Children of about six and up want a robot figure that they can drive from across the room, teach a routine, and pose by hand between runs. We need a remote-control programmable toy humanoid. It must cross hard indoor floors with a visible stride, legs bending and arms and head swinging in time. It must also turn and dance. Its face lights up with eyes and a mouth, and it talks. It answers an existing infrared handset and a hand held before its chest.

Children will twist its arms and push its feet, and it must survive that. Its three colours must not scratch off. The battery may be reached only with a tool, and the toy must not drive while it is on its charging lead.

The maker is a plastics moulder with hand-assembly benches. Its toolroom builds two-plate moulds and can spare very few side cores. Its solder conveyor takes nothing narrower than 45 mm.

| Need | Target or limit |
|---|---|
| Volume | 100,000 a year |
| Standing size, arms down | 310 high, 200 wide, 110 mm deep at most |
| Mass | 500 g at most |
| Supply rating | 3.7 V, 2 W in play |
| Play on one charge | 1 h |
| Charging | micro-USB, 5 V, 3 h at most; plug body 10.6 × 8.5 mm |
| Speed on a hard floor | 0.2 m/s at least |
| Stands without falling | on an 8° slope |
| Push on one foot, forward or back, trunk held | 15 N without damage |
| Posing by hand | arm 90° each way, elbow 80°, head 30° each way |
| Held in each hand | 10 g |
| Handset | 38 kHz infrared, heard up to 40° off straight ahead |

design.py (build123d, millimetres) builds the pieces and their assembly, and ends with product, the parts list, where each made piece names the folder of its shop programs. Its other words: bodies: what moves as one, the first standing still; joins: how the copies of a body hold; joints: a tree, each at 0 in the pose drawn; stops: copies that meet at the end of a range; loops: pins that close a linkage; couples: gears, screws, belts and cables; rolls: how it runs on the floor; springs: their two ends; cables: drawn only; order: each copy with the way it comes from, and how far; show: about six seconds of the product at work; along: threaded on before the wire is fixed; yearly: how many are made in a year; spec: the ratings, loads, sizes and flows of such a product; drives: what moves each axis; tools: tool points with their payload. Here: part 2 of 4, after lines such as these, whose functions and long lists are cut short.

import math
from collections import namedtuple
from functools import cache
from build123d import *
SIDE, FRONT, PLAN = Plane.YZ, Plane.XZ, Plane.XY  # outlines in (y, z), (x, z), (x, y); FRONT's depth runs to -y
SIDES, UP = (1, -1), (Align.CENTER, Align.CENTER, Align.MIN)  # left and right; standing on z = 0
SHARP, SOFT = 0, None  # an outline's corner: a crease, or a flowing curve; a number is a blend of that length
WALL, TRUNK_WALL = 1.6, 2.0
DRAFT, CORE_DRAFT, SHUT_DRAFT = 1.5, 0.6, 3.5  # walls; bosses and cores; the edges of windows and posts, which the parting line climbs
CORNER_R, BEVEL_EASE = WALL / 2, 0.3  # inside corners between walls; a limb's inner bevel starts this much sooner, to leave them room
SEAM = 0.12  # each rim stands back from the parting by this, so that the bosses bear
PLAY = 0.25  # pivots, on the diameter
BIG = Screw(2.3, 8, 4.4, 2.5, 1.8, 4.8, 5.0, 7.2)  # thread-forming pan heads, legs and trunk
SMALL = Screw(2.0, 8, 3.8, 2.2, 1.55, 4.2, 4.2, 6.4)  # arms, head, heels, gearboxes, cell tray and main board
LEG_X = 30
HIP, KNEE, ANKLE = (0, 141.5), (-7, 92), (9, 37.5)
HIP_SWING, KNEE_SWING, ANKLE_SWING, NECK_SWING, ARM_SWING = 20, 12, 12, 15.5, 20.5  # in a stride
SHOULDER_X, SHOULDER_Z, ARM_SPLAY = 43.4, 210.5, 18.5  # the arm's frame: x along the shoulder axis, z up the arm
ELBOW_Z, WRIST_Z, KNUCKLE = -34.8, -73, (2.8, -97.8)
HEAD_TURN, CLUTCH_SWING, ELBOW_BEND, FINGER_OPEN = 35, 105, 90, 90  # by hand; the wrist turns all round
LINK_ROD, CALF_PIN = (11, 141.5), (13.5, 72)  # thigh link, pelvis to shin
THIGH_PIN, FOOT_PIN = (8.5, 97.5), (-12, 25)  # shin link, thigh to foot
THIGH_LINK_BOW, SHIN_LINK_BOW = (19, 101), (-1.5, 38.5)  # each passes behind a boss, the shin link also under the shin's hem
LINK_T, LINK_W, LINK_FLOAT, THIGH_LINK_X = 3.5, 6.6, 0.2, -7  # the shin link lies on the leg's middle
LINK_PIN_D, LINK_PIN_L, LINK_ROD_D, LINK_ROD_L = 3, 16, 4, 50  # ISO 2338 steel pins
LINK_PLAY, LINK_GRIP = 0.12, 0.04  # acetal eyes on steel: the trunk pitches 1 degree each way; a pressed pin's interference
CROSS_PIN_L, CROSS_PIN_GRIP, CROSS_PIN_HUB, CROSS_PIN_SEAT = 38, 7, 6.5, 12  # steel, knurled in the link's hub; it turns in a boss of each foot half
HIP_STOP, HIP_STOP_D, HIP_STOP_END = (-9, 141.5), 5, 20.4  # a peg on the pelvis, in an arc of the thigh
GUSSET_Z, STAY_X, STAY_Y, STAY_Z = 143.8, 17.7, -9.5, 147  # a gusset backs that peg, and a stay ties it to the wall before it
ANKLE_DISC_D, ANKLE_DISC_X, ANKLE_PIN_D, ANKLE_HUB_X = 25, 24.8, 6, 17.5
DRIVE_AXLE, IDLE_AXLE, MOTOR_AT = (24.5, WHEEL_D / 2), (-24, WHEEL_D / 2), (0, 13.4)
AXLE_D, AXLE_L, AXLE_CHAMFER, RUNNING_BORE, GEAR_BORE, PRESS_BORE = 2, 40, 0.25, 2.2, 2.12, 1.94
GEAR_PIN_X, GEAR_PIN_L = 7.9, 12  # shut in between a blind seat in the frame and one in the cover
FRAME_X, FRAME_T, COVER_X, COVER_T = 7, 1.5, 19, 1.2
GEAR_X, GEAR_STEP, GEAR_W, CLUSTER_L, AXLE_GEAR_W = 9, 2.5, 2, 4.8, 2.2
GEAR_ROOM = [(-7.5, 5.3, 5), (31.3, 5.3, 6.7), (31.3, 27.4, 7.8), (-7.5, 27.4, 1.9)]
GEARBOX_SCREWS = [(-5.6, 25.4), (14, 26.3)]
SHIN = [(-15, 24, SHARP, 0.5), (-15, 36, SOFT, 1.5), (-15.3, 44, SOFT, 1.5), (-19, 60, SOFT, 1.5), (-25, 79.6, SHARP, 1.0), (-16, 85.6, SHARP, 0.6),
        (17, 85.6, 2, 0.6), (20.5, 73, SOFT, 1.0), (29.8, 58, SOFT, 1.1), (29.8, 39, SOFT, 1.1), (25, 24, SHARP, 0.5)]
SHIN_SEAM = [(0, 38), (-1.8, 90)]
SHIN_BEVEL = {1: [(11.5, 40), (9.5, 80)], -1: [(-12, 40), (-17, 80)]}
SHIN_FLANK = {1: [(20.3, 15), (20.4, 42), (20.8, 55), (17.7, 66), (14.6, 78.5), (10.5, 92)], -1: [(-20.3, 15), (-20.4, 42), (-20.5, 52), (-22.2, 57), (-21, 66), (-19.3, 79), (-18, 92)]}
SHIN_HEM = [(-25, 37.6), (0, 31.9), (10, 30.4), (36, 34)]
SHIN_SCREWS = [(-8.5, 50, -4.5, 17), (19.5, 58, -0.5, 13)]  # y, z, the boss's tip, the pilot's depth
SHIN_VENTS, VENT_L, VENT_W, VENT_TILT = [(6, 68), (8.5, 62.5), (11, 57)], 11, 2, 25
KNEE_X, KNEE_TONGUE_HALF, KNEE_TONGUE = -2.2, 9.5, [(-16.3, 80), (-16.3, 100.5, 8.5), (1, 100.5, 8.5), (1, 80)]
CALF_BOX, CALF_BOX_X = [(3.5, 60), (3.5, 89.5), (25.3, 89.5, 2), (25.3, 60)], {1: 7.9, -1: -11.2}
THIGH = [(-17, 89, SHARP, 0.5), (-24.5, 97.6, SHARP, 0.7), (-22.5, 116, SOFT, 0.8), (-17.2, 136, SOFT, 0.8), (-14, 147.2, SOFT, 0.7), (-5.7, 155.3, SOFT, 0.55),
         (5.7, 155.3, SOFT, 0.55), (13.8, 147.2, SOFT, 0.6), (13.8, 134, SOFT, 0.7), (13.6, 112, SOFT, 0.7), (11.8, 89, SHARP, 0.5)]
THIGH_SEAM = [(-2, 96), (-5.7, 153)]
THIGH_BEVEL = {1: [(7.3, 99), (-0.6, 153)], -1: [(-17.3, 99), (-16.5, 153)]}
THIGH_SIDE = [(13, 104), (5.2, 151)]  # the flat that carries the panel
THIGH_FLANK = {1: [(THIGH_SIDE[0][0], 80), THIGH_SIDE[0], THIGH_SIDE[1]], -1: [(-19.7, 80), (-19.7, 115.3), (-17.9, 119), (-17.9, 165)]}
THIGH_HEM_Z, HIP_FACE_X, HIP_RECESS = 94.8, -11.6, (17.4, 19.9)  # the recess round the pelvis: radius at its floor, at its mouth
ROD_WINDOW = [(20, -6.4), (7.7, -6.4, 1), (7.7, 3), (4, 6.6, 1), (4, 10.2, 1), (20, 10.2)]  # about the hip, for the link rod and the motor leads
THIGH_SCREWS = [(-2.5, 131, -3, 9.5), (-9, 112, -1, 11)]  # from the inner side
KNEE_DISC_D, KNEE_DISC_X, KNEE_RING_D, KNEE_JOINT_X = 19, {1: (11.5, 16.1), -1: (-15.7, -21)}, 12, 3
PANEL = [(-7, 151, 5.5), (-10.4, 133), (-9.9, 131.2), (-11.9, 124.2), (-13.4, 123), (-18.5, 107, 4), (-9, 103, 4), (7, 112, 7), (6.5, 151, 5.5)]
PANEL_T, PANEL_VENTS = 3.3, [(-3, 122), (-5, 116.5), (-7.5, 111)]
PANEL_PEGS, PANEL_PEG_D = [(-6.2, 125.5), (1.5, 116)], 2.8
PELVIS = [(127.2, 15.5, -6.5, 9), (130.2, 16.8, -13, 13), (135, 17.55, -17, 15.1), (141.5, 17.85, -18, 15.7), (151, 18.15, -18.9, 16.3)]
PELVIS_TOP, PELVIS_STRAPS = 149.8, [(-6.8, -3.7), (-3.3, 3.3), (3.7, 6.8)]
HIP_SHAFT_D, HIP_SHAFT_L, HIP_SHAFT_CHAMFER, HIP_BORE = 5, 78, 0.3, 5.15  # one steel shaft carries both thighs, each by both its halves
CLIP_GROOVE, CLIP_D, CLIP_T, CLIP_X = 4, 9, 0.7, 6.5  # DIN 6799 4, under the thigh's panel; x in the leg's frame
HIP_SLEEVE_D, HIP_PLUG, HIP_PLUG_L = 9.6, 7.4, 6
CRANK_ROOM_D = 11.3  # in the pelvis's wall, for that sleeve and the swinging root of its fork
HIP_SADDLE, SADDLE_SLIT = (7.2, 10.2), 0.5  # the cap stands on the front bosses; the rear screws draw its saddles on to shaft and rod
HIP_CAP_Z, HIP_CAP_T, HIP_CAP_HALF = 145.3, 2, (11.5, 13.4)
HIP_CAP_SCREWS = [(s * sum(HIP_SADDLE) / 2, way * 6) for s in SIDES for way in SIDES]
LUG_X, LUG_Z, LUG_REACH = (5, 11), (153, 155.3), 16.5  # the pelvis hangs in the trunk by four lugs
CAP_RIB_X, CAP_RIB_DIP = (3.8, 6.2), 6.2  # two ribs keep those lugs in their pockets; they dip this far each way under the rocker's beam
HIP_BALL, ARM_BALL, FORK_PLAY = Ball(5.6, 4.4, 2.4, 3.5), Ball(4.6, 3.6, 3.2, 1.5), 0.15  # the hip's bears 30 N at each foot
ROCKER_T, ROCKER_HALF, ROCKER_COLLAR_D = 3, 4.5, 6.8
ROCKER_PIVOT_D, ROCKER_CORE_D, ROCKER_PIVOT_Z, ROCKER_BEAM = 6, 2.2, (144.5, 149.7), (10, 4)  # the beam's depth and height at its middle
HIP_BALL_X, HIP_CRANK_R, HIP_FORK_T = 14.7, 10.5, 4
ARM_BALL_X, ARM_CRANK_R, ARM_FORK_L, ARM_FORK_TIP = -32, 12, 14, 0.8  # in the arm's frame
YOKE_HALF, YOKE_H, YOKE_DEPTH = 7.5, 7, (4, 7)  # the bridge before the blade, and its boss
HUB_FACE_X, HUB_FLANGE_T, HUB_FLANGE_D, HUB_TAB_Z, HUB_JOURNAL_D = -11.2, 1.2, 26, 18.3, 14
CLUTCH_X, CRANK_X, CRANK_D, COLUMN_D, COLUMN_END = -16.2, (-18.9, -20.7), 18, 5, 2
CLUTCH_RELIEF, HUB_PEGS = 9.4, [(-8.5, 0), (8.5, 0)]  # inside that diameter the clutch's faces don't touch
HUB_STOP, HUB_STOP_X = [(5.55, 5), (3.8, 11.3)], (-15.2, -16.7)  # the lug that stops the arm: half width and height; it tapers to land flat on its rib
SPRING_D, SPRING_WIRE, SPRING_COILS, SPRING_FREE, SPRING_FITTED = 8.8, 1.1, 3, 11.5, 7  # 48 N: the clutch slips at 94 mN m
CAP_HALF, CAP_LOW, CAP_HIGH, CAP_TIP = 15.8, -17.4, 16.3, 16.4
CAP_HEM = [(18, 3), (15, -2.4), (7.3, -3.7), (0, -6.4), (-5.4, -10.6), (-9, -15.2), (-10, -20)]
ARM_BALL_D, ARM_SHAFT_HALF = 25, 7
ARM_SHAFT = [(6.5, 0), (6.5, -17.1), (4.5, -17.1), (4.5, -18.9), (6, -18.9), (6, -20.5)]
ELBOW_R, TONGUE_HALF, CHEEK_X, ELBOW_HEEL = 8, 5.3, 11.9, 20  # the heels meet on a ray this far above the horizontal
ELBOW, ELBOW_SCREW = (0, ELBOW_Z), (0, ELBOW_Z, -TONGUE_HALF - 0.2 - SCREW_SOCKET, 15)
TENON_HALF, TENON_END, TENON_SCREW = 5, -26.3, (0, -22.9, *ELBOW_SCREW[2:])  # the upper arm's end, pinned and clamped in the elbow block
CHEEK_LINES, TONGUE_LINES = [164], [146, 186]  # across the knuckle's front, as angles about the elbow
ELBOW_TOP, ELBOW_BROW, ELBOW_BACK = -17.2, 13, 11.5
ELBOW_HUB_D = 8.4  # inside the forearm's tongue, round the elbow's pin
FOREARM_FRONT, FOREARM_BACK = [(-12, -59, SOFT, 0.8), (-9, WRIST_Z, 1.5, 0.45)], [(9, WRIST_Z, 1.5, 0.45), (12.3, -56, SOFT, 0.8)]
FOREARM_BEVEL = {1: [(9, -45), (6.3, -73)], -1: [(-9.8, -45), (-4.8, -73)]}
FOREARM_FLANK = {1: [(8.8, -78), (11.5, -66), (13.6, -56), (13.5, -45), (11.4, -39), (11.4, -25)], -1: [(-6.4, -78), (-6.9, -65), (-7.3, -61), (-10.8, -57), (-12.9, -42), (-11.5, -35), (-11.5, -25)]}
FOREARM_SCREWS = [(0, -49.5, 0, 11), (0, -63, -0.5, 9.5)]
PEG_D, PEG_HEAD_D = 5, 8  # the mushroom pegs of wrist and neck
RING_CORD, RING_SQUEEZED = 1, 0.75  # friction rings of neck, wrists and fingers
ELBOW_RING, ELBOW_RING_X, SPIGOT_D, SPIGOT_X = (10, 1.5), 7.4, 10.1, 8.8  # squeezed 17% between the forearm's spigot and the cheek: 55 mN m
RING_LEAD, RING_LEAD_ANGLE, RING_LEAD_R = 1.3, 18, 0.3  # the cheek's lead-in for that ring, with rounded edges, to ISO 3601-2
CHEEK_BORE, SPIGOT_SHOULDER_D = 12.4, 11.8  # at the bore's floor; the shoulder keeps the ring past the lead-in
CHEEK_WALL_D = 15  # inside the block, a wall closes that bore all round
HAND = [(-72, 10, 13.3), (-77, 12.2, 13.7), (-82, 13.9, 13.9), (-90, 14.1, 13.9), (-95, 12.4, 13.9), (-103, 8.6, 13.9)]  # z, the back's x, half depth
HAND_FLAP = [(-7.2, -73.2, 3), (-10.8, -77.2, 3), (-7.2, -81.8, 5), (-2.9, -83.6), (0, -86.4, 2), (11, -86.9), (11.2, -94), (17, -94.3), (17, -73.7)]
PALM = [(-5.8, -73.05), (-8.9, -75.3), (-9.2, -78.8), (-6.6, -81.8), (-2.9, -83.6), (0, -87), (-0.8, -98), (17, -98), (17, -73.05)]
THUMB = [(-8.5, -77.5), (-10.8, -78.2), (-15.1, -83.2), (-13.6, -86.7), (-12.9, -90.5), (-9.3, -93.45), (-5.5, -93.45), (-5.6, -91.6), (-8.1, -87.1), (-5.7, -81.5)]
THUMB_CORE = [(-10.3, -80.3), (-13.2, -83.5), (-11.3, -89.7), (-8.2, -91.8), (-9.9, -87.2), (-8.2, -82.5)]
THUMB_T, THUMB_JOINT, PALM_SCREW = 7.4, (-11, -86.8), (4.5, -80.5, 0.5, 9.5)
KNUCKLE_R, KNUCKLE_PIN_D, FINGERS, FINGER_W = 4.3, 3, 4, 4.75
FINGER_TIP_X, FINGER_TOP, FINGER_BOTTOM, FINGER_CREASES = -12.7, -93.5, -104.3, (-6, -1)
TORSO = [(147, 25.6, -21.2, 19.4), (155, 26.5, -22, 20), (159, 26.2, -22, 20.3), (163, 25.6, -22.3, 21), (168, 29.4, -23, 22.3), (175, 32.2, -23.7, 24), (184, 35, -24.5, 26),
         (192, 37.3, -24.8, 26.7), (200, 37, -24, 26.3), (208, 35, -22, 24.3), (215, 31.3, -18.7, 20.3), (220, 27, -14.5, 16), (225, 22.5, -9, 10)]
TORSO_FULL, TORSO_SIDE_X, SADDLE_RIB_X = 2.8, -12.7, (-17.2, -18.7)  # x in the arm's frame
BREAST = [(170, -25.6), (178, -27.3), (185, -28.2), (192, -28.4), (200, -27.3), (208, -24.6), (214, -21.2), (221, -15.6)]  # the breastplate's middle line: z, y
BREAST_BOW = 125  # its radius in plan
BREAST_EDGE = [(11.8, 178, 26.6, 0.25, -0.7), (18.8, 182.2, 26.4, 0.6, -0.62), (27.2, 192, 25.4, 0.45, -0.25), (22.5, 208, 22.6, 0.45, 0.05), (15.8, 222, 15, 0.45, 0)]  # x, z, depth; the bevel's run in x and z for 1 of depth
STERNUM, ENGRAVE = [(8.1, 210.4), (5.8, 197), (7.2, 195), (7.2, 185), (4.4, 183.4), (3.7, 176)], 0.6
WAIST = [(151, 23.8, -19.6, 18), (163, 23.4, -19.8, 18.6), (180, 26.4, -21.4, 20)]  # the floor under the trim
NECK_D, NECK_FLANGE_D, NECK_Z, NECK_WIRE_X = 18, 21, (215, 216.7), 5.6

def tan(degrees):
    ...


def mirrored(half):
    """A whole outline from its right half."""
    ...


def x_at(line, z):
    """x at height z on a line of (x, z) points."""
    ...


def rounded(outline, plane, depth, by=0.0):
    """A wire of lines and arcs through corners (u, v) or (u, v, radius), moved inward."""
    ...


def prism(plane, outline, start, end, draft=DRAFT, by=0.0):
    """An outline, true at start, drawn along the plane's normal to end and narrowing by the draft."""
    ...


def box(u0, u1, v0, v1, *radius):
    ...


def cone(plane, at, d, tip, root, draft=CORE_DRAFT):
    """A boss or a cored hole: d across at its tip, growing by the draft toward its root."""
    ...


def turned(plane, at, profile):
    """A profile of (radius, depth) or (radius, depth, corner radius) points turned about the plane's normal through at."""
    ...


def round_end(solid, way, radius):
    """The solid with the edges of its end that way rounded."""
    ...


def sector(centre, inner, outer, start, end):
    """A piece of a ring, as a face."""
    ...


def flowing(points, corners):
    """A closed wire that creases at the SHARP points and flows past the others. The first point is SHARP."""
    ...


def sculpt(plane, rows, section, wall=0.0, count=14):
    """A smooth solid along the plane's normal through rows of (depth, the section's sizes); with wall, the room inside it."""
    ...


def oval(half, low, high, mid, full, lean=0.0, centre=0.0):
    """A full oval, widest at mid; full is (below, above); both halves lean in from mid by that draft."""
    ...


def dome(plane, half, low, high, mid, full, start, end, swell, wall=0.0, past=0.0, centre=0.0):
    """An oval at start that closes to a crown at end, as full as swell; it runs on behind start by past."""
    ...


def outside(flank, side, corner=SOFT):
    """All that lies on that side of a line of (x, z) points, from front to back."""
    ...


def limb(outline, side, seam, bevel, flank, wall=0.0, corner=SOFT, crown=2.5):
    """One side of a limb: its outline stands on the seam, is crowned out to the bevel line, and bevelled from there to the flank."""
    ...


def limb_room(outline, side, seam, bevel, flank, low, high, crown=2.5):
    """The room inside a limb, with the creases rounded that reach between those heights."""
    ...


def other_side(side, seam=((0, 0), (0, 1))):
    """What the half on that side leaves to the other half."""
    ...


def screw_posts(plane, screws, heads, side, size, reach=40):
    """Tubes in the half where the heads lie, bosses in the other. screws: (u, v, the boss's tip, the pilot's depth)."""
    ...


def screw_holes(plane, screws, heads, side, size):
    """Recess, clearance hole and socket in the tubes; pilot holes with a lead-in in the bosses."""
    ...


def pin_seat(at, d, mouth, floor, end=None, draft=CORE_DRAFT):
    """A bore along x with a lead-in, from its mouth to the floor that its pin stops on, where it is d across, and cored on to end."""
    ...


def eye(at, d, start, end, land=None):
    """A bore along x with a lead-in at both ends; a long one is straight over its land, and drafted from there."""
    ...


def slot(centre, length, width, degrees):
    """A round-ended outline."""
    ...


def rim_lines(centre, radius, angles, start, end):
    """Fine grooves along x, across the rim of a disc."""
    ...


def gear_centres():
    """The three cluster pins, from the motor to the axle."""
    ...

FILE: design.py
def make_gear_cover():
    rim, screws = FRAME_X + FRAME_T, [(*s, FRAME_X + FRAME_T, 10) for s in GEARBOX_SCREWS]
    with BuildPart() as hollow:
        add(round_end(prism(SIDE, GEAR_ROOM, rim, COVER_X, CORE_DRAFT, -0.05), (1, 0, 0), COVER_T / 2))
        add([cone(SIDE, s, d, rim, COVER_X + 0.5) for s, d in zip(screws, (SMALL.boss + 0.5, SMALL.boss - 0.3))], mode=Mode.SUBTRACT)
    with BuildPart() as cover:
        add(round_end(prism(SIDE, GEAR_ROOM, rim, COVER_X + COVER_T, CORE_DRAFT, -COVER_T), (1, 0, 0), 1.5 * COVER_T))
        add(hollow.part, mode=Mode.SUBTRACT)
        for k, pin in enumerate(gear_centres()[:2]):
            add(cone(SIDE, pin, 3.9, GEAR_X + k * GEAR_STEP + CLUSTER_L + 0.2, COVER_X))
        for pin in gear_centres():
            add(cone(SIDE, pin, 4.2, GEAR_PIN_X + GEAR_PIN_L + 1.2, COVER_X + COVER_T, 10))
            add(cone(SIDE, pin, AXLE_D + 0.05, GEAR_PIN_X + GEAR_PIN_L + 0.2, rim), mode=Mode.SUBTRACT)
        add(cone(SIDE, DRIVE_AXLE, GEAR_BORE, rim, 25, 0), mode=Mode.SUBTRACT)
        add(screw_holes(SIDE, screws, -1, 1, SMALL), mode=Mode.SUBTRACT)
    return cover.part


# ======== Shin

@cache
def shin_body(side, wall=0.0):
    seam, tongue = x_at(SHIN_SEAM, KNEE[1]), KNEE_X + side * (KNEE_TONGUE_HALF - wall)
    shape = SHIN, side, SHIN_SEAM, SHIN_BEVEL[side], SHIN_FLANK[side]
    with BuildPart() as body:
        add(limb_room(*shape, ANKLE[1], KNEE[1]) if wall else limb(*shape))
        add(cone(SIDE, KNEE, KNEE_DISC_D + 1 + 2 * wall, KNEE_DISC_X[side][0] - side * (0.4 + wall), side * 30, DRAFT), mode=Mode.SUBTRACT)  # room for the thigh's discs
        for outline, end in ((KNEE_TONGUE, tongue), ([p[:2] for p in CALF_BOX] if wall else CALF_BOX, CALF_BOX_X[side] - side * wall)):
            add(round_end(prism(SIDE, outline, seam - side * 5, end, by=wall - 5 * tan(DRAFT)), (side, 0, 0), wall / 2))
    return body.part


def shin_half(side):
    link = THIGH_LINK_X + side * (LINK_T / 2 + LINK_FLOAT)  # the face that the thigh link runs against
    with BuildPart() as hollow:
        add([shin_body(side, WALL), other_side(side, SHIN_SEAM)])
        add(prism(SIDE, SHIN_HEM + [(36, 15), (-25, 15)], -side * 4, side * 25, 1))
        add(prism(SIDE, box(-3.9, CALF_BOX[-1][0] - WALL - 0.1, 81, 102), x_at(SHIN_SEAM, KNEE[1]) - side / 2, CALF_BOX_X[side] - side * (WALL + 0.3), SHUT_DRAFT))  # links and leads pass here
        add(screw_posts(SIDE, SHIN_SCREWS, -1, side, BIG), mode=Mode.SUBTRACT)
        add(cone(SIDE, CALF_PIN, 6.4, link, side * 30), mode=Mode.SUBTRACT)
        add(cone(SIDE, ANKLE, ANKLE_PIN_D + 2.8, side * ANKLE_HUB_X, side * 30), mode=Mode.SUBTRACT)
    with BuildPart() as half:
        add(shin_body(side))
        add(hollow.part, mode=Mode.SUBTRACT)
        add(screw_holes(SIDE, SHIN_SCREWS, -1, side, BIG), mode=Mode.SUBTRACT)
        add(cone(SIDE, ANKLE, ANKLE_PIN_D + PLAY - 0.05, side * (ANKLE_HUB_X - 1), side * 25), mode=Mode.SUBTRACT)
        add(cone(SIDE, KNEE, (BIG.boss + 0.05 if side > 0 else BIG.tube + 0.3) + PLAY, KNEE_X, KNEE_X + side * 11, 0), mode=Mode.SUBTRACT)
        if side < 0:  # the calf pin is pressed into this half, and enters the other
            add(pin_seat(CALF_PIN, LINK_PIN_D - LINK_GRIP, link, THIGH_LINK_X - LINK_PIN_L / 2, -17.5, 0), mode=Mode.SUBTRACT)
        else:
            add(pin_seat(CALF_PIN, LINK_PIN_D + 0.05, link, THIGH_LINK_X + LINK_PIN_L / 2 + 0.2, 13), mode=Mode.SUBTRACT)
            add(shin_vents(), mode=Mode.SUBTRACT)
    return half.part


def shin_vents():
    with BuildPart() as vents:
        add([prism(SIDE, slot(at, VENT_L, VENT_W, VENT_TILT), 15, 25, -DRAFT) for at in SHIN_VENTS])
        add(outside([(x - ENGRAVE, z) for x, z in SHIN_FLANK[1]], -1), mode=Mode.SUBTRACT)
    return vents.part


def mirror_of(part):
    with BuildPart() as other:
        add(part.mirror(Plane.YZ))
    return other.part


@cache
def make_left_shin_inner():
    return shin_half(-1)


@cache
def make_left_shin_outer():
    return shin_half(1)


def make_right_shin_inner():
    return mirror_of(make_left_shin_inner())


def make_right_shin_outer():
    return mirror_of(make_left_shin_outer())


def link_bar(top, bow, bottom, radius):
    """A flat bar about x = 0, bowed between its two eyes."""
    with BuildPart() as bar:
        with BuildSketch(SIDE):
            with BuildLine() as middle:
                FilletPolyline(top, bow, bottom, radius=radius)
            SlotArc(middle.wire(), LINK_W)
        extrude(amount=LINK_T / 2, both=True)
    return bar.part


def make_shin_link():
    """From the thigh's pin down to a cross pin in the foot."""
    with BuildPart() as link:
        add(link_bar(THIGH_PIN, SHIN_LINK_BOW, FOOT_PIN, 25))
        add([cone(SIDE, FOOT_PIN, LINK_W - 0.6, side * CROSS_PIN_HUB, 0) for side in SIDES])
        add(eye(THIGH_PIN, LINK_PIN_D + LINK_PLAY, -LINK_T / 2, LINK_T / 2), mode=Mode.SUBTRACT)
        add(eye(FOOT_PIN, LINK_PIN_D - LINK_GRIP, -CROSS_PIN_HUB, CROSS_PIN_HUB, (-CROSS_PIN_GRIP / 2, CROSS_PIN_GRIP / 2)), mode=Mode.SUBTRACT)
    return link.part


def make_cross_pin():
    with BuildPart() as pin:
        Cylinder(LINK_PIN_D / 2, CROSS_PIN_L)
        chamfer(pin.edges().filter_by(GeomType.CIRCLE), AXLE_CHAMFER)
    return pin.part


# ======== Thigh

@cache
def thigh_body(side, wall=0.0):
    with BuildPart() as body:
        add(limb(THIGH, side, THIGH_SEAM, THIGH_BEVEL[side], THIGH_FLANK[side], wall, SHARP))
        if side < 0:  # the recess that clears the pelvis
            floor, mouth = HIP_RECESS
            add(turned(SIDE, HIP, [(0, HIP_FACE_X + wall), (floor + 0.7 * wall, HIP_FACE_X + wall), (mouth + 0.7 * wall + 1, HIP_FACE_X + wall - 8.8), (0, HIP_FACE_X + wall - 8.8)]), mode=Mode.SUBTRACT)
    return body.part


def hip_plug(z):
    return box(-HIP_PLUG / 2, HIP_PLUG / 2, z - HIP_PLUG / 2, z + HIP_PLUG / 2, 1.2)


def thigh_half(side):
    back, face = KNEE_DISC_X[side]
    r, knee = KNEE_DISC_D / 2, [(*KNEE, KNEE_JOINT_X, 11.5)]
    plug_end, link = HIP_FACE_X + HIP_PLUG_L, side * (LINK_T / 2 + LINK_FLOAT)
    guide = THIGH_LINK_X + link + side * 0.15  # the thigh link runs in a slot down the back, whose edges keep its eye on the rod
    with BuildPart() as hollow:
        add([thigh_body(side, WALL), other_side(side, THIGH_SEAM)])
        add(prism(SIDE, box(-35, 25, 75, THIGH_HEM_Z + 0.1), KNEE_X - side * 5, side * 25, 1))
        if side > 0:
            add(prism(SIDE, box(LINK_ROD[0] - 0.7, 20, HIP[1] - 5.5, HIP[1] + 5.5), guide, 5, -CORE_DRAFT), mode=Mode.SUBTRACT)  # a rib before the rod's end
            add(prism(SIDE, box(8, 20, 90, THIGH_PIN[1] + 5), KNEE_X - 5, link))  # the shin link's eye
        add(prism(SIDE, box(7.5, 25, 90, HIP[1] + 8.8), guide - side * 12, guide, CORE_DRAFT))
        add(screw_posts(SIDE, THIGH_SCREWS, -1, side, BIG), mode=Mode.SUBTRACT)
        add(cone(SIDE, THIGH_PIN, 6.6 if side > 0 else 5.2, link, side * 22, 1), mode=Mode.SUBTRACT)
        add(cone(SIDE, HIP, CLIP_D + 1.6, 0, 20, DRAFT) if side > 0 else cone(SIDE, HIP, 11.6, plug_end, -20, DRAFT), mode=Mode.SUBTRACT)
    with BuildPart() as half:
        add(thigh_body(side))
        add(hollow.part, mode=Mode.SUBTRACT)
        add(turned(SIDE, KNEE, [(0, back), (r - 0.1, back), (r, THIGH_FLANK[side][0][0]), (r - 0.05, face - side * 0.9), (r - 1.2, face), (5.9, face), (5.6, face - side * 0.5), (4.8, face - side * 0.5), (4.5, face), (0, face)]))
        add(cone(SIDE, KNEE, KNEE_DISC_D - 2 * WALL - 0.3, face - side * WALL, back - side * 3, DRAFT), mode=Mode.SUBTRACT)
        ring, tongue = KNEE_RING_D / 2, KNEE_X + side * (KNEE_TONGUE_HALF + 0.2)
        add(turned(SIDE, KNEE, [(ring - 1, tongue), (ring, tongue), (ring + 0.2, face - side), (ring - 1.2, face - side)]))
        add(screw_posts(SIDE, knee, -1, side, BIG, abs(face) - 1))
        add(screw_holes(SIDE, knee + THIGH_SCREWS, -1, side, BIG), mode=Mode.SUBTRACT)
        if side > 0:  # the shin link's pin is pressed into this half, and enters the other; the hip's clip slides into its seat from above
            add(pin_seat(THIGH_PIN, LINK_PIN_D - LINK_GRIP, link, LINK_PIN_L / 2, draft=0), mode=Mode.SUBTRACT)
            add(pin_seat(HIP, HIP_BORE, 0, CLIP_X), mode=Mode.SUBTRACT)
            seat = CLIP_D / 2 + 0.2
            add(prism(SIDE, box(-seat, seat, HIP[1] - seat, HIP[1] + 10, seat - 0.1), CLIP_X - 0.1, 10, -DRAFT), mode=Mode.SUBTRACT)
            add([cone(SIDE, peg, PANEL_PEG_D + 0.2, 5, 20) for peg in PANEL_PEGS], mode=Mode.SUBTRACT)
        else:  # the hip crank's square socket, the window for the link rod and the motor leads, and the arc whose ends stop the hip
            add(pin_seat(THIGH_PIN, LINK_PIN_D + 0.05, link, -LINK_PIN_L / 2 - 0.2, -16.5), mode=Mode.SUBTRACT)
            add(prism(SIDE, hip_plug(HIP[1]), HIP_FACE_X, plug_end + 1, CORE_DRAFT, -0.02), mode=Mode.SUBTRACT)
            arm, peg = math.dist(HIP, HIP_STOP), HIP_STOP_D / 2
            swing = HIP_SWING + math.degrees(math.asin(peg / arm))
            add(prism(SIDE, [(u, HIP[1] + v, *corner) for u, v, *corner in ROD_WINDOW], 0, HIP_FACE_X - 1, CORE_DRAFT), mode=Mode.SUBTRACT)
            extrude(SIDE.offset(HIP_FACE_X - 1) * sector(HIP, arm - peg - 0.4, arm + peg + 0.4, 180 - swing, 180 + swing), WALL + 1.5, dir=(1, 0, 0), mode=Mode.SUBTRACT)
    return half.part


@cache
def make_left_thigh_inner():
    return thigh_half(-1)


@cache
def make_left_thigh_outer():
    return thigh_half(1)


def make_right_thigh_inner():
    return mirror_of(make_left_thigh_inner())


def make_right_thigh_outer():
    return mirror_of(make_left_thigh_outer())


@cache
def make_left_thigh_panel():
    """A bevelled tray on the thigh's slanted flat; two pegs locate it. It hides the hip's clip, and the shaft's end shows in its hole."""
    (x0, z0), (x1, z1) = THIGH_SIDE
    flat = Plane((x0, 0, z0), x_dir=(0, 1, 0), z_dir=(z1 - z0, 0, x0 - x1))
    laid = lambda outline: [(y, (z - z0) / flat.y_dir.Z, *rest) for y, z, *rest in outline]
    with BuildPart() as panel:
        add(prism(flat, laid(PANEL), 0, PANEL_T, 24))
        add(prism(flat, laid(PANEL), 0, PANEL_T - WALL, 24, WALL), mode=Mode.SUBTRACT)
        for y, z in PANEL_PEGS:
            root = x_at(THIGH_SIDE, z)
            add(cone(SIDE, (y, z), PANEL_PEG_D, root - 2, root + PANEL_T - 1.1))
        for at in PANEL_VENTS:
            add(prism(flat, laid(slot(at, VENT_L, VENT_W, VENT_TILT)), PANEL_T + 0.2, PANEL_T - ENGRAVE, 20), mode=Mode.SUBTRACT)
        add(cone(SIDE, HIP, HIP_SHAFT_D + 0.3, 0, 20), mode=Mode.SUBTRACT)
    return panel.part


def make_right_thigh_panel():
    return mirror_of(make_left_thigh_panel())


def make_thigh_link():
    """From the pelvis's rod to the pin in the calf."""
    with BuildPart() as link:
        add(link_bar(LINK_ROD, THIGH_LINK_BOW, CALF_PIN, 60))
        add(cone(SIDE, LINK_ROD, LINK_ROD_D + 3.6, -LINK_T / 2, LINK_T / 2, 0))
        add([eye(at, d + LINK_PLAY, -LINK_T / 2, LINK_T / 2) for at, d in ((LINK_ROD, LINK_ROD_D), (CALF_PIN, LINK_PIN_D))], mode=Mode.SUBTRACT)
    return link.part


# ======== Pelvis and rocker

def pelvis_section(half, front, back):
    right = [(half - 6, front + 0.3, 2.5), (half, front + 3.3, 1.5), (half, back - 3, 1.5), (half - 4, back, 1.5)]
    return [(0, front, SHARP), *right, (0, back, SHARP), *((-x, y, c) for x, y, c in reversed(right))]


def saddle_bores():
    return [cone(SIDE, at, d, -20, 20, 0) for at, d in ((HIP, HIP_SHAFT_D), (LINK_ROD, LINK_ROD_D))]

def make_pelvis():
    """An open tub: saddles for the hip shaft and the link rod, and on each side a peg that stops the hip."""
    floor, hip_z = PELVIS[0][0], HIP[1]
    screws = [(x, y, HIP_CAP_Z - SADDLE_SLIT * (y > 0), 13.5) for x, y in HIP_CAP_SCREWS]
    with BuildPart() as notches:  # for the hip cranks, the rod, the pegs and the leads
        add(prism(PLAN, box(-25, 25, -12, 13.5), 155, hip_z))
        add(prism(PLAN, box(-STAY_X, STAY_X, -13, STAY_Y), hip_z - 1, STAY_Z, CORE_DRAFT), mode=Mode.SUBTRACT)
    with BuildPart() as hollow:
        add(sculpt(PLAN, PELVIS, pelvis_section, WALL, 10))
        add(prism(PLAN, box(-30, 30, -30, 30), floor - 5, floor + WALL, 0), mode=Mode.SUBTRACT)
        add(prism(PLAN, box(-30, 30, -30, 30), PELVIS_TOP, 160, 0))
        add(notches.part)
        add([cone(PLAN, s, BIG.boss, s[2], floor - 1) for s in screws], mode=Mode.SUBTRACT)
        for side in SIDES:
            add(prism(PLAN, box(*sorted(side * x for x in HIP_SADDLE), -6, 20), hip_z, floor - 1, -CORE_DRAFT, 0.3), mode=Mode.SUBTRACT)
            add(prism(PLAN, box(*sorted((side * 12, side * 20)), HIP_STOP[0] - WALL / 2, HIP_STOP[0] + WALL / 2), GUSSET_Z, floor - 1, -CORE_DRAFT), mode=Mode.SUBTRACT)  # a gusset behind the peg
    with BuildPart() as strap:
        add([prism(PLAN, box(*xs, -25, -8), 150.5, floor + 0.5, CORE_DRAFT) for xs in PELVIS_STRAPS])
        add(sculpt(PLAN, PELVIS, pelvis_section, -ENGRAVE, 10), mode=Mode.INTERSECT)
    with BuildPart() as pelvis:
        add([sculpt(PLAN, PELVIS, pelvis_section, 0, 10), *strap.solids()])
        add(hollow.part, mode=Mode.SUBTRACT)
        add(saddle_bores(), mode=Mode.SUBTRACT)
        add(screw_holes(PLAN, screws, 1, -1, BIG), mode=Mode.SUBTRACT)
        for side in SIDES:
            add(cone(SIDE, HIP, CRANK_ROOM_D, side * 12, side * 20, 0), mode=Mode.SUBTRACT)
            root, r = PELVIS[3][1] - WALL + 0.2, HIP_STOP_D / 2
            add(turned(SIDE, HIP_STOP, [(u, side * x) for u, x in [(0, root), (r, root + 0.1), (r, HIP_STOP_END - 0.3), (r - 0.3, HIP_STOP_END), (0, HIP_STOP_END + 0.1)]]))
    return pelvis.part


def make_hip_cap():
    """Clamps the hip shaft and the link rod, bears the rocker's pivot, and hangs the pelvis in the trunk."""
    (half_x, half_y), top, (low, high) = HIP_CAP_HALF, HIP_CAP_Z + HIP_CAP_T, ROCKER_PIVOT_Z
    tip, lead_in, collar = LUG_REACH - 0.3, 0.4, ROCKER_PIVOT_D + 3.4
    post = [(half_y - 3.3, top), (half_y, top), (half_y + 0.15, LUG_Z[0]), (tip - lead_in, LUG_Z[0]), (tip, LUG_Z[0] + lead_in), (tip - 0.02, LUG_Z[1] - lead_in), (tip - lead_in, LUG_Z[1]), (half_y - 3, LUG_Z[1])]
    rib = mirrored([(half_y - 0.45, top), (half_y - 0.6, LUG_Z[1] - 0.3), (half_y - 2.4, LUG_Z[1] - 0.3), (CAP_RIB_DIP, high - 0.3)])
    clear = HIP_CAP_SCREWS[0][1] - BIG.boss / 2 - 0.15, HIP_CAP_SCREWS[0][1] + BIG.boss / 2 + 0.15  # the pelvis's bosses stand between these
    with BuildPart() as cap:
        with BuildSketch(PLAN.offset(HIP_CAP_Z)):
            Rectangle(2 * half_x, 2 * half_y)
            with Locations(*HIP_CAP_SCREWS):
                Circle(BIG.clear / 2, mode=Mode.SUBTRACT)
        extrude(amount=HIP_CAP_T)
        for side in SIDES:
            for ys in ((-clear[0], clear[0]), (clear[1], half_y)):
                add(prism(PLAN, box(*sorted(side * x for x in HIP_SADDLE), *ys), HIP_CAP_Z, HIP[1] + SADDLE_SLIT, CORE_DRAFT))
            for way in SIDES:  # a post leans out to each lug
                flanks = prism(PLAN, box(*sorted(side * x for x in LUG_X), -20, 20), top, LUG_Z[1] + 1, SHUT_DRAFT, -0.05)
                add(prism(SIDE, [(way * y, z) for y, z in post], 0, side * 16, 0).intersect(flanks))
            add(prism(SIDE, rib, 0, side * 16, 0).intersect(prism(PLAN, box(*sorted(side * x for x in CAP_RIB_X), -20, 20), top, LUG_Z[1], CORE_DRAFT)))
        for way in SIDES:  # a web ties each pair of posts, and a rib stays the collar
            add(prism(PLAN, box(-LUG_X[0] - 1, LUG_X[0] + 1, *sorted((way * (half_y - 2), way * (half_y - 0.3)))), top, LUG_Z[0] - 1.6, CORE_DRAFT))
            add(prism(PLAN, box(-1, 1, *sorted((way * 4, way * (half_y - 1)))), top, high - 0.3, CORE_DRAFT))
        add([cone(PLAN, (0, 0), collar, end, HIP_CAP_Z + 1) for end in (low, high)])
        add(cone(PLAN, (0, 0), ROCKER_PIVOT_D + FORK_PLAY, low - 1, high + 1, 0), mode=Mode.SUBTRACT)
        add(saddle_bores(), mode=Mode.SUBTRACT)
    return cap.part


def make_hip_shaft():
    """It has a groove for a clip at each end."""
    with BuildPart() as shaft:
        Cylinder(HIP_SHAFT_D / 2, HIP_SHAFT_L)
        chamfer(shaft.edges().filter_by(GeomType.CIRCLE), HIP_SHAFT_CHAMFER)
        add([turned(PLAN, (0, 0), box(CLIP_GROOVE / 2, HIP_SHAFT_D, *(side * z for z in clip_groove()))) for side in SIDES], mode=Mode.SUBTRACT)
    return shaft.part


def clip_groove():
    return LEG_X + CLIP_X, LEG_X + CLIP_X + CLIP_T + 0.05


def make_hip_crank():
    """A sleeve on the hip shaft, with a square plug for the thigh and a fork for the rocker's ball; x runs out from the robot's middle."""
    inner, outer, r = HIP_SADDLE[1] + 1.4, LEG_X + HIP_FACE_X, HIP_SLEEVE_D / 2
    gap, top, end = (HIP_BALL.d + FORK_PLAY) / 2, HIP_CRANK_R + 2.3, outer + HIP_PLUG_L
    wide, mouth, parting = gap + HIP_BALL.prong, 0.5, HIP_BALL_X - HIP_FORK_T / 2
    with BuildPart() as crank:
        with BuildSketch(SIDE.offset(parting)):
            Polygon(*mirrored([(r - 0.3, 0), (wide, HIP_CRANK_R - gap - 0.6), (wide - 1, top)]), align=None)
            with Locations((0, top + gap)):
                SlotOverall(2 * (top - HIP_CRANK_R + 2 * gap + 0.3), 2 * gap, rotation=90, mode=Mode.SUBTRACT)
            Polygon(*mirrored([(gap, top - mouth), (gap + mouth, top)]), align=None, mode=Mode.SUBTRACT)
        extrude(amount=HIP_FORK_T, taper=CORE_DRAFT)
        add([cone(SIDE, (0, 0), 2 * r, tip, parting) for tip in (inner, outer)])
        add(prism(SIDE, hip_plug(0), outer, end - mouth, CORE_DRAFT))
        add(prism(SIDE, hip_plug(0), end - mouth, end, 30, (HIP_PLUG_L - mouth) * tan(CORE_DRAFT)))
        add(eye((0, 0), HIP_BORE, inner, end, (inner + 1, HIP_BALL_X + 1)), mode=Mode.SUBTRACT)
    return crank.part


def arm_frame(side):
    return Pos(side * SHOULDER_X, 0, SHOULDER_Z) * Rot(0, -side * ARM_SPLAY, 0)


def rocker_balls():
    """(x, z) of the balls that work the left hip and the left shoulder."""
    arm = (arm_frame(1) * Pos(ARM_BALL_X, 0, -ARM_CRANK_R)).position
    return (HIP_BALL_X, HIP[1] + HIP_CRANK_R), (arm.X, arm.Z)


def add_balls(ball, x, z):
    """A ball on its neck at each end of a beam."""
    for side in SIDES:
        add(cone(SIDE, (0, z), ball.neck, side * (x - ball.reach - 1), side * x, 0))
        add(Pos(side * x, 0, z) * Rot(0, 90, 0) * Solid.make_sphere(ball.d / 2))


def rocker_core():
    """The pin that hollows the pivot and the beam's middle from below."""
    return cone(PLAN, (0, 0), ROCKER_CORE_D, rocker_balls()[0][1] + ROCKER_BEAM[1] / 2 - 1, ROCKER_PIVOT_Z[0] - 20)


@cache
def rocker_body():
    """A blade on the robot's middle: the balls of its beam tie the legs in opposition, it carries the yoke, and its peg turns the head by friction."""
    (x, z), (_, yoke_z) = rocker_balls()
    (low, high), (deep, tall), pivot, root = ROCKER_PIVOT_Z, ROCKER_BEAM, ROCKER_PIVOT_D / 2, x - HIP_BALL.reach
    collar, peg, head, seat, ring = ROCKER_COLLAR_D / 2, PEG_D / 2, PEG_HEAD_D / 2, NECK_Z[0], NECK_Z[1] + RING_SQUEEZED
    blade = mirrored([(ROCKER_HALF, z), (ROCKER_HALF, yoke_z + YOKE_H), (collar - 0.7, seat - 1)])
    with BuildPart() as rocker:
        add([prism(FRONT, box(-root, root, z - tall / 2, z + tall / 2), 0, side * deep, 1) for side in SIDES])
        add(prism(PLAN, mirrored([(0, -deep / 2), (root + 1, -2), (root + 1, 2), (0, deep / 2)]), z - tall, z + tall, 0), mode=Mode.INTERSECT)
        add([prism(FRONT, blade, 0, side * ROCKER_T / 2, 1) for side in SIDES])
        add(turned(PLAN, (0, 0), [(0, low - 0.1), (pivot - 0.5, low), (pivot, low + 0.5), (pivot, high - 0.02), (pivot + 1, high + 0.03), (pivot + 1, z - 1), (0, z - 1)]))
        add(turned(PLAN, (0, 0), [(0, seat - 2.4), (collar, seat - 2), (collar, seat - 0.06), (peg, seat - 0.01), (peg, ring - 0.04), (head, ring + 0.06), (head, ring + 1.6), (0, ring + 1.9)]))
        add_balls(HIP_BALL, x, z)
        add(cone(FRONT, (0, yoke_z), SMALL.clear, -ROCKER_T, ROCKER_T, 0), mode=Mode.SUBTRACT)
    return rocker.part


def make_rocker():
    with BuildPart() as rocker:
        add(rocker_body())
        add(rocker_core(), mode=Mode.SUBTRACT)
    return rocker.part


def make_yoke():
    """Its balls swing the arms. It lies in their forks before the rocker is laid into its channel and screwed to it."""
    (x, z), (bridge, boss), back = rocker_balls()[1], YOKE_DEPTH, ROCKER_T / 2
    root, half = x - ARM_BALL.reach, YOKE_H / 2
    beam = mirrored([(YOKE_HALF, z - half), (root, z - ARM_BALL.neck / 2 - 0.2), (root, z + ARM_BALL.neck / 2 + 0.2), (YOKE_HALF, z + half)])
    with BuildPart() as yoke:
        add([prism(FRONT, beam, 0, side * (ARM_BALL.neck / 2 + 0.2), 1) for side in SIDES])
        add(prism(FRONT, box(-YOKE_HALF, YOKE_HALF, z - half, z + half), 0, bridge, 1))
        add(cone(FRONT, (0, z), SMALL.boss, boss, bridge))
        add_balls(ARM_BALL, x, z)
        add(prism(FRONT, box(-ROCKER_HALF, ROCKER_HALF, z - YOKE_H, z + YOKE_H), back, -bridge, -3, -0.03), mode=Mode.SUBTRACT)
        add(screw_holes(FRONT, [(0, z, back, boss)], -1, 1, SMALL), mode=Mode.SUBTRACT)
    return yoke.part


# ======== Shoulder and arm, in the arm's frame

def make_shoulder_hub():
    """Turns in the trunk's wall and carries the arm; its column takes the crank and the clutch spring; its lug stops on a rib of each shell."""
    face, back, r = HUB_FACE_X, HUB_FACE_X - HUB_FLANGE_T, HUB_JOURNAL_D / 2
    end = CRANK_X[1] - SPRING_FITTED
    with BuildPart() as window:  # through the flange, so that the mould reaches the lug's outer face
        add(prism(SIDE, mirrored(HUB_STOP), HUB_STOP_X[0], face + 1, -CORE_DRAFT))
        add(cone(SIDE, (0, 0), 2 * r - 0.3, face + 2, HUB_STOP_X[0] - 1), mode=Mode.SUBTRACT)
    with BuildPart() as hub:
        with BuildSketch(SIDE.offset(back)):
            Circle(HUB_FLANGE_D / 2)
            with Locations((0, HUB_TAB_Z)):
                RectangleRounded(10, 9, 1.5, align=(Align.CENTER, Align.MAX))
        extrude(amount=HUB_FLANGE_T)
        add(cone(SIDE, (0, 0), 2 * r - 0.05, CLUTCH_X, back))
        add(prism(SIDE, mirrored(HUB_STOP), *HUB_STOP_X, CORE_DRAFT))
        add(cone(SIDE, (0, 0), 2 * r + 0.3, HUB_STOP_X[1] - 1, CLUTCH_X, 0), mode=Mode.SUBTRACT)  # the crank's boss turns under the lug
        add(window.part, mode=Mode.SUBTRACT)
        add(cone(SIDE, (0, 0), 2 * (r - WALL), CLUTCH_X + WALL, face + 1), mode=Mode.SUBTRACT)
        add([cone(SIDE, (0, 0), COLUMN_D - 0.22, tip, CLUTCH_X + WALL / 2) for tip in (end, COLUMN_END)])
        add([cone(SIDE, peg, 2.9, face + 2.5, face) for peg in HUB_PEGS])
        add(screw_holes(SIDE, [(0, 0, end, 12)], -1, 1, BIG) + screw_holes(SIDE, [(0, 0, COLUMN_END, 16)], 1, -1, BIG), mode=Mode.SUBTRACT)
    return hub.part


def arm_fork():
    """Half of the shoulder fork's gap, and half of its width."""
    return (ARM_BALL.d + FORK_PLAY) / 2, (ARM_BALL.d + FORK_PLAY) / 2 + ARM_BALL.prong


def make_shoulder_crank():
    """The spring presses its face on the hub's; its fork takes the yoke's ball, and stops on a rib of each shell."""
    (face, seat), (gap, wide), low = CRANK_X, arm_fork(), -ARM_FORK_L
    with BuildPart() as crank:
        with BuildSketch(SIDE.offset(seat)):
            Circle(CRANK_D / 2)
            RectangleRounded(2 * wide + 0.2, ARM_FORK_L + 0.1, ARM_FORK_TIP, align=(Align.CENTER, Align.MAX))
        extrude(amount=face - seat)
        add(cone(SIDE, (0, 0), HUB_JOURNAL_D - 0.05, CLUTCH_X, face))
        web = -ARM_CRANK_R + gap + 1.4
        add(prism(SIDE, mirrored([(wide, web + 1.8), (wide, low, ARM_FORK_TIP), (gap - 0.1, low, 0.5), (gap - 0.1, web)]), seat, ARM_BALL_X - 2.5, CORE_DRAFT))
        add(cone(SIDE, (0, 0), CLUTCH_RELIEF, CLUTCH_X - 0.5, CLUTCH_X + 1), mode=Mode.SUBTRACT)
        add(cone(SIDE, (0, 0), COLUMN_D + PLAY, seat - 1, 0, 0), mode=Mode.SUBTRACT)
    return crank.part


def make_clutch_spring():
    with BuildPart() as spring:
        with BuildSketch():
            Circle(SPRING_D / 2)
            Circle(SPRING_D / 2 - SPRING_WIRE, mode=Mode.SUBTRACT)
        extrude(amount=SPRING_FITTED)
    return spring.part


def upper_arm_half(side):
    """A ball under the cap, on a shaft: the elbow block grips its two grooves and pins its tenon."""
    r = ARM_BALL_D / 2

    def ball(wall):
        if side < 0:
            return cone(SIDE, (0, 0), 2 * (r - wall) - 0.55, HUB_FACE_X + wall, 1, DRAFT)
        return Solid.make_sphere(r + 0.02 - wall, SIDE.offset(-0.4), 0, 90)

    with BuildPart() as hollow:
        add([ball(WALL), other_side(side), prism(SIDE, box(-3, 3, ARM_SHAFT[-1][1] + 2.4, 0), -side, side * (ARM_SHAFT_HALF - WALL))])
        add(prism(SIDE, box(-2.9, 2.9, TENON_END + 1, 0), -side, side * (TONGUE_HALF - 2), CORE_DRAFT))
        if side > 0:
            add(screw_posts(SIDE, [(0, 0, COLUMN_END)], 1, 1, BIG), mode=Mode.SUBTRACT)
    with BuildPart() as half:
        add([ball(0), prism(SIDE, mirrored(ARM_SHAFT), 0, side * ARM_SHAFT_HALF, CORE_DRAFT)])
        add(prism(SIDE, box(-TENON_HALF, TENON_HALF, TENON_END, ARM_SHAFT[-1][1] + 1), 0, side * (TONGUE_HALF + 0.15), CORE_DRAFT))
        add(hollow.part, mode=Mode.SUBTRACT)
        add([cone(SIDE, TENON_SCREW, SMALL.boss + 0.35, 0, side * 10, 0), cone(SIDE, TENON_SCREW, SMALL.tube + 0.3, side * (TONGUE_HALF + 0.15), side * 10)], mode=Mode.SUBTRACT)
        if side > 0:
            add(screw_holes(SIDE, [(0, 0, COLUMN_END)], 1, 1, BIG), mode=Mode.SUBTRACT)
        else:
            add([cone(SIDE, at, d, -15, 0, 0) for at, d in [((0, 0), COLUMN_D + 0.2), *((peg, 3.15) for peg in HUB_PEGS)]], mode=Mode.SUBTRACT)
        for y in (-r + WALL / 2, r - WALL / 2):  # lands that bear across the seam
            add(cone(SIDE, (y, 0), 1.1, 0, side * 0.5, 0))
    return half.part


def make_upper_arm_inner():
    return upper_arm_half(-1)


def make_upper_arm_outer():
    return upper_arm_half(1)


def make_shoulder_cap():
    """A hood over the ball; its post plugs the ball's screw recess."""
    hood = lambda wall, past: dome(SIDE, CAP_HALF, CAP_LOW, CAP_HIGH, 0, (2.6, 2.4), HUB_FACE_X + 0.05, CAP_TIP, 2.9, wall, past)
    hem = [(*CAP_HEM[0], SHARP), *((*p, SOFT) for p in CAP_HEM[1:-1]), (*CAP_HEM[-1], SHARP), (CAP_HEM[0][0], CAP_HEM[-1][1], SHARP)]
    with BuildPart() as hollow:
        add(hood(WALL, 2))
        add(cone(SIDE, (0, 0), BIG.recess - 0.02, 7, 20), mode=Mode.SUBTRACT)
    with BuildPart() as cap:
        add(hood(0, 0))
        add(hollow.part, mode=Mode.SUBTRACT)
        add(Solid.extrude(Face(flowing([Vector(x, -25, z) for x, z, _ in hem], [p[2] for p in hem])), (0, 50, 0)), mode=Mode.SUBTRACT)
        add(prism(SIDE, box(-7.3, 7.3, -25, -10), HUB_FACE_X - 1, 0), mode=Mode.SUBTRACT)  # it slides on past the arm's shaft
        add(cone(SIDE, (0, 0), 2.4, CAP_TIP - 2.2, 6), mode=Mode.SUBTRACT)
    return cap.part


ARM_SEAM = [(0, 0), (0, 1)]


def elbow_body(side, wall=0.0):
    """The brow slopes at half the elbow's bend, as the forearm does, so that the two meet at its end."""
    outline = [(*ELBOW, SHARP, 0.3), (-ELBOW_BROW, ELBOW_Z + ELBOW_BROW * tan(ELBOW_BEND / 2), 1.5, 0.6), (-9.3, ELBOW_TOP, 1, 0.7), (8.7, ELBOW_TOP, 1, 0.7),
               (ELBOW_BACK, ELBOW_TOP - 3.5, 1.5, 0.7), (ELBOW_BACK, ELBOW_Z + ELBOW_BACK * tan(ELBOW_HEEL), SHARP, 0.5)]
    return limb(outline, side, ARM_SEAM, [(side * 8.6, 0), (side * 8.6, 1)], [(side * (CHEEK_X - 0.5), -40), (side * (CHEEK_X - 0.5), -21), (side * (CHEEK_X - 3.3), -16)], wall, 3, DRAFT)


def cheek_bore(side):
    """The outer cheek's bore squeezes the friction ring, which runs dry and enters by a lead-in."""
    floor, mouth = CHEEK_X - WALL, TONGUE_HALF + 0.2
    if side < 0:
        return cone(SIDE, ELBOW, CHEEK_BORE, -floor, 0, DRAFT)
    throat = CHEEK_BORE / 2 + (floor - mouth - RING_LEAD) * tan(DRAFT)
    lead_in = [(throat, mouth + RING_LEAD, 3 * RING_LEAD_R), (throat + RING_LEAD * tan(RING_LEAD_ANGLE), mouth, RING_LEAD_R)]
    return turned(SIDE, ELBOW, [(0, floor), (CHEEK_BORE / 2, floor), *lead_in, (ELBOW_R, mouth), (ELBOW_R, 0), (0, 0)])


def elbow_half(side):
    cheek, r, screw = side * (TONGUE_HALF + 0.2), ELBOW_R, [ELBOW_SCREW, TENON_SCREW]
    with BuildPart() as hollow:
        add(elbow_body(side, WALL))
        if side > 0:
            add(cone(SIDE, ELBOW, CHEEK_WALL_D, cheek, CHEEK_X), mode=Mode.SUBTRACT)
        add([other_side(side), cone(SIDE, ELBOW, 2 * r + 0.6, cheek, -side, DRAFT), cheek_bore(side)])
        add(prism(SIDE, box(-ARM_SHAFT[2][0] - 0.1, ARM_SHAFT[2][0] + 0.1, ELBOW_TOP - 4, ELBOW_TOP + 2), -side, side * (ARM_SHAFT_HALF + 0.05), SHUT_DRAFT, -0.4))
    with BuildPart() as half:
        add(elbow_body(side))
        add(turned(SIDE, ELBOW, [(u, side * x) for u, x in [(0, 4), (r, 4), (r - 0.2, CHEEK_X - 0.9), (r - 1, CHEEK_X), (5.5, CHEEK_X), (5.2, CHEEK_X - 0.4), (4.5, CHEEK_X - 0.4), (4.2, CHEEK_X), (0, CHEEK_X)]]))
        add(hollow.part, mode=Mode.SUBTRACT)
        add(rim_lines(ELBOW, r, CHEEK_LINES, side * TONGUE_HALF, side * (CHEEK_X + 1)), mode=Mode.SUBTRACT)
        if side > 0:  # one boss is the elbow's pin, the other the tenon's
            add([cone(SIDE, s, SMALL.boss - 0.1, s[2], CHEEK_X - 1.5, 0.5) for s in screw])
            add(cone(SIDE, TENON_SCREW, SMALL.tube, cheek, CHEEK_X - 2))
        else:
            add(screw_posts(SIDE, screw, -1, -1, SMALL, CHEEK_X - 1.5))
        add(screw_holes(SIDE, screw, -1, side, SMALL), mode=Mode.SUBTRACT)
    return half.part


def forearm_body(side, wall=0.0):
    outline = [(*ELBOW, SHARP, 0.3), (-ELBOW_BROW, ELBOW_Z - ELBOW_BROW * tan(ELBOW_BEND / 2), 2, 0.7), *FOREARM_FRONT, *FOREARM_BACK, (ELBOW_BACK, ELBOW_Z + ELBOW_BACK * tan(ELBOW_HEEL), SHARP, 0.35)]
    shape = outline, side, ARM_SEAM, FOREARM_BEVEL[side], FOREARM_FLANK[side]
    with BuildPart() as body:
        add(limb_room(*shape, WRIST_Z, FOREARM_SCREWS[0][1], DRAFT) if wall and side > 0 else limb(*shape, wall, crown=DRAFT))  # the outer half takes the knocks
        add(cone(SIDE, ELBOW, 2 * (ELBOW_R + 0.3 + 1.3 * wall), side * (TONGUE_HALF - wall), side * 20, DRAFT), mode=Mode.SUBTRACT)  # room for the cheek
        add(round_end(cone(SIDE, ELBOW, 2 * (ELBOW_R - wall) - 0.28, side * (TONGUE_HALF - wall), -side * 3, DRAFT), (side, 0, 0), wall / 2))
    return body.part


def forearm_half(side):
    hub, floor = ELBOW_HUB_D / 2, side * (TONGUE_HALF - WALL)
    with BuildPart() as hollow:
        add([forearm_body(side, WALL), other_side(side), cone(PLAN, (0, 0), PEG_D + PLAY, WRIST_Z - 1, WRIST_Z + 3, 0)])
        add(screw_posts(SIDE, FOREARM_SCREWS, -1, side, SMALL), mode=Mode.SUBTRACT)
        add(turned(SIDE, ELBOW, [(0, side * SEAM), (hub - 0.05, side * SEAM), (hub, floor, CORNER_R), (hub + 1, floor), (hub + 1, floor + side), (0, floor + side)]), mode=Mode.SUBTRACT)
    with BuildPart() as half:
        add(forearm_body(side))
        add(hollow.part, mode=Mode.SUBTRACT)
        add(screw_holes(SIDE, FOREARM_SCREWS, -1, side, SMALL), mode=Mode.SUBTRACT)
        add(cone(SIDE, ELBOW, SMALL.boss + PLAY - 0.05, 0, side * 10), mode=Mode.SUBTRACT)
        add(rim_lines(ELBOW, ELBOW_R, TONGUE_LINES, 0, side * (TONGUE_HALF + 0.5)), mode=Mode.SUBTRACT)
        if side > 0:  # the friction ring's spigot
            r, shoulder, seat = SPIGOT_D / 2, SPIGOT_SHOULDER_D / 2, ELBOW_RING_X - ELBOW_RING[1] / 2 - 0.1
            inner, outer = r - 1.4 - CORNER_R, shoulder + CORNER_R
            add(turned(SIDE, ELBOW, [(inner, TONGUE_HALF - 1), (outer, TONGUE_HALF - 1), (outer, TONGUE_HALF), (shoulder, TONGUE_HALF, 0.6), (shoulder - 0.05, seat), (r + 0.01, seat),
                                     (r - 0.02, SPIGOT_X - 0.4), (r - 0.4, SPIGOT_X), (r - 1.3, SPIGOT_X), (r - 1.4, TONGUE_HALF, 0.7), (inner, TONGUE_HALF)]))
    return half.part


@cache
def make_left_elbow_inner():
    return elbow_half(-1)


@cache
def make_left_elbow_outer():
    return elbow_half(1)


def make_right_elbow_inner():
    return mirror_of(make_left_elbow_inner())


def make_right_elbow_outer():
    return mirror_of(make_left_elbow_outer())


@cache
def make_left_forearm_inner():
    return forearm_half(-1)


@cache
def make_left_forearm_outer():
    return forearm_half(1)


def make_right_forearm_inner():
    return mirror_of(make_left_forearm_inner())


def make_right_forearm_outer():
    return mirror_of(make_left_forearm_outer())


# ======== Hand

@cache
def hand_body(wall=0.0):
    def section(back, half):
        front = [(back - 0.6, half - 4.2, 2), (back - 4.4, half - 0.4, 2), (-18, half, SHARP)]
        return [(back, 0, SHARP), *front, *((x, -y, c) for x, y, c in reversed(front))]

    return sculpt(PLAN, HAND, section, wall, 9)


def make_hand_back():
    """A white saddle over the palm."""
    with BuildPart() as back:
        add(hand_body())
        add(prism(FRONT, HAND_FLAP, -20, 20, 0), mode=Mode.INTERSECT)
        add(hand_body(WALL - 0.2), mode=Mode.SUBTRACT)
    return back.part


def palm_half(side):
    """side 1 is the front half, with the thumb. Each half has half of the wrist peg and one socket for the fingers."""
    lug, floor = FINGERS * FINGER_W / 2 + RING_SQUEEZED, WRIST_Z + WALL + RING_SQUEEZED
    kx, kz = KNUCKLE
    peg, head = PEG_D / 2, PEG_HEAD_D / 2
    with BuildPart() as hollow:
        add(prism(FRONT, PALM, -side * 3, side * 15, CORE_DRAFT, WALL - 0.1))
        add(hand_body(2 * WALL - 0.2), mode=Mode.INTERSECT)
        add(prism(FRONT, [(-3, FINGER_TOP + 0.5), (kx + 2.2, FINGER_TOP + 0.5), (kx + KNUCKLE_R + 0.5, kz + 2), (kx + KNUCKLE_R + 0.5, kz - 5), (-3, kz - 5)], -side, side * lug, SHUT_DRAFT, -0.5))
        add(prism(FRONT, box(-30, 30, -120, -60), side * SEAM, -side * 20, 0))
        if side > 0:
            add(prism(FRONT, THUMB_CORE, -1, THUMB_T - WALL))
        add(screw_posts(FRONT, [PALM_SCREW], -1, side, SMALL), mode=Mode.SUBTRACT)
    with BuildPart() as half:
        add(prism(FRONT, PALM, -side * 3, side * 15, CORE_DRAFT, -0.03))
        add(hand_body(WALL - 0.12), mode=Mode.INTERSECT)
        add(turned(PLAN, (0, 0), [(0, WRIST_Z - 1), (peg, WRIST_Z - 1), (peg, floor - 0.04), (head, floor + 0.06), (head, floor + 1.6), (0, floor + 1.9)]))
        if side > 0:
            add(prism(FRONT, THUMB, 0, THUMB_T))
            add(cone(FRONT, THUMB_JOINT, 3, THUMB_T + 0.7, THUMB_T - 0.2, 40))
        add(hollow.part, mode=Mode.SUBTRACT)
        add(turned(FRONT, KNUCKLE, [(u, side * (lug + d)) for u, d in [(0, 0), (KNUCKLE_R, 0), (KNUCKLE_R, 1.9), (3.6, 1.9), (3.1, 2.6), (1.8, 3.1), (0, 3.2)]]))
        add(cone(FRONT, KNUCKLE, KNUCKLE_PIN_D + 0.2, side * (lug + 1.8), side * (lug - 1), 0), mode=Mode.SUBTRACT)
        add(screw_holes(FRONT, [PALM_SCREW], -1, side, SMALL), mode=Mode.SUBTRACT)
    return half.part


@cache
def make_left_palm_front():
    return palm_half(1)


@cache
def make_left_palm_back():
    return palm_half(-1)


def make_right_palm_front():
    return mirror_of(make_left_palm_front())


def make_right_palm_back():
    return mirror_of(make_left_palm_back())


def make_fingers():
    """Four curled fingers in one block, cored from inside the fist, with a pin at each end of the knuckle."""
    (kx, kz), r, half = KNUCKLE, KNUCKLE_R, FINGERS * FINGER_W / 2
    heel = FINGER_BOTTOM - kz
    creases = [(x + dx, FINGER_BOTTOM + dz) for x in FINGER_CREASES for dx, dz in ((-1.3, 0), (0, 0.6), (1.3, 0))]
    outline = [(kx + r, kz), (kx + 0.8 * r, kz + 0.62 * r), (kx + 0.25 * r, FINGER_TOP), (FINGER_TIP_X + 3.2, FINGER_TOP), (FINGER_TIP_X + 0.8, kz + 2.4), (FINGER_TIP_X, kz), (FINGER_TIP_X + 0.6, kz - 3.4),
               (FINGER_TIP_X + 3.6, FINGER_BOTTOM), *creases, (kx + heel * tan(2), FINGER_BOTTOM), (kx - r * tan(2), kz - r), (kx + 0.75 * r, kz - 0.68 * r)]
    with BuildPart() as fingers:
        for k in range(FINGERS):
            y = k * FINGER_W - half
            add(Solid.make_loft([rounded(outline, FRONT, y + step, by) for step, by in ((0, 0.6), (0.7, 0), (FINGER_W - 0.7, 0), (FINGER_W, 0.6))], ruled=True))
        for side in SIDES:
            add(prism(SIDE, [(-side * y, kz + z) for y, z in [(half - 0.02, 0), (half - 0.22, 10), (half + 2, 10), (half + 2, -10), (half - 0.22, -10)]], -20, 20, 0), mode=Mode.SUBTRACT)
            add(turned(FRONT, KNUCKLE, [(u, side * (half + d)) for u, d in [(0, -1), (KNUCKLE_PIN_D / 2, -1), (KNUCKLE_PIN_D / 2, 1.9), (KNUCKLE_PIN_D / 2 - 0.3, 2.3), (0, 2.4)]]))
            ys = sorted((side * 0.8, side * (half - WALL)))
            add(prism(PLAN, box(FINGER_TIP_X + 3.8, kx - 1.6, *ys, 0.8), FINGER_TOP + 0.5, FINGER_BOTTOM + 2.3), mode=Mode.SUBTRACT)
            add(prism(PLAN, box(kx - 2.5, kx + 1.6, *sorted((side * 1.4, side * (half - WALL - 0.6))), 0.8), FINGER_TOP + 0.5, kz - 1.6), mode=Mode.SUBTRACT)
    return fingers.part


# ======== Trunk; side 1 is the chest, -1 the back

def torso_section(half, front, back):
    return oval(half, front, back, 0, (TORSO_FULL, TORSO_FULL + 0.2), DRAFT)


def breast_section(y):
    half, sag = 40, 40 ** 2 / BREAST_BOW / 2
    return [(-half, y + sag, SHARP), (0, y - sag, SOFT), (half, y + sag, SHARP), (half, 10, SHARP), (-half, 10, SHARP)]


@cache
def torso(wall=0.0):
    return sculpt(PLAN, TORSO, torso_section, wall, 24)


@cache
def breast_crown(wall=0.0):
    return sculpt(PLAN, [(z, y + wall * 1.1) for z, y in BREAST], breast_section, 0, 10)

def breastplate(wall):
    rings = [rounded(mirrored([(x + dx * (depth - at - wall * 2), z + dz * (depth - at - wall * 2)) for x, z, depth, dx, dz in BREAST_EDGE]), FRONT, at) for at in (9 + wall / 2, 29.5)]
    return Solid.make_loft(rings, ruled=True).intersect(breast_crown(wall))


@cache
def waist(wall=0.0):
    return sculpt(PLAN, WAIST, torso_section, wall, 6)
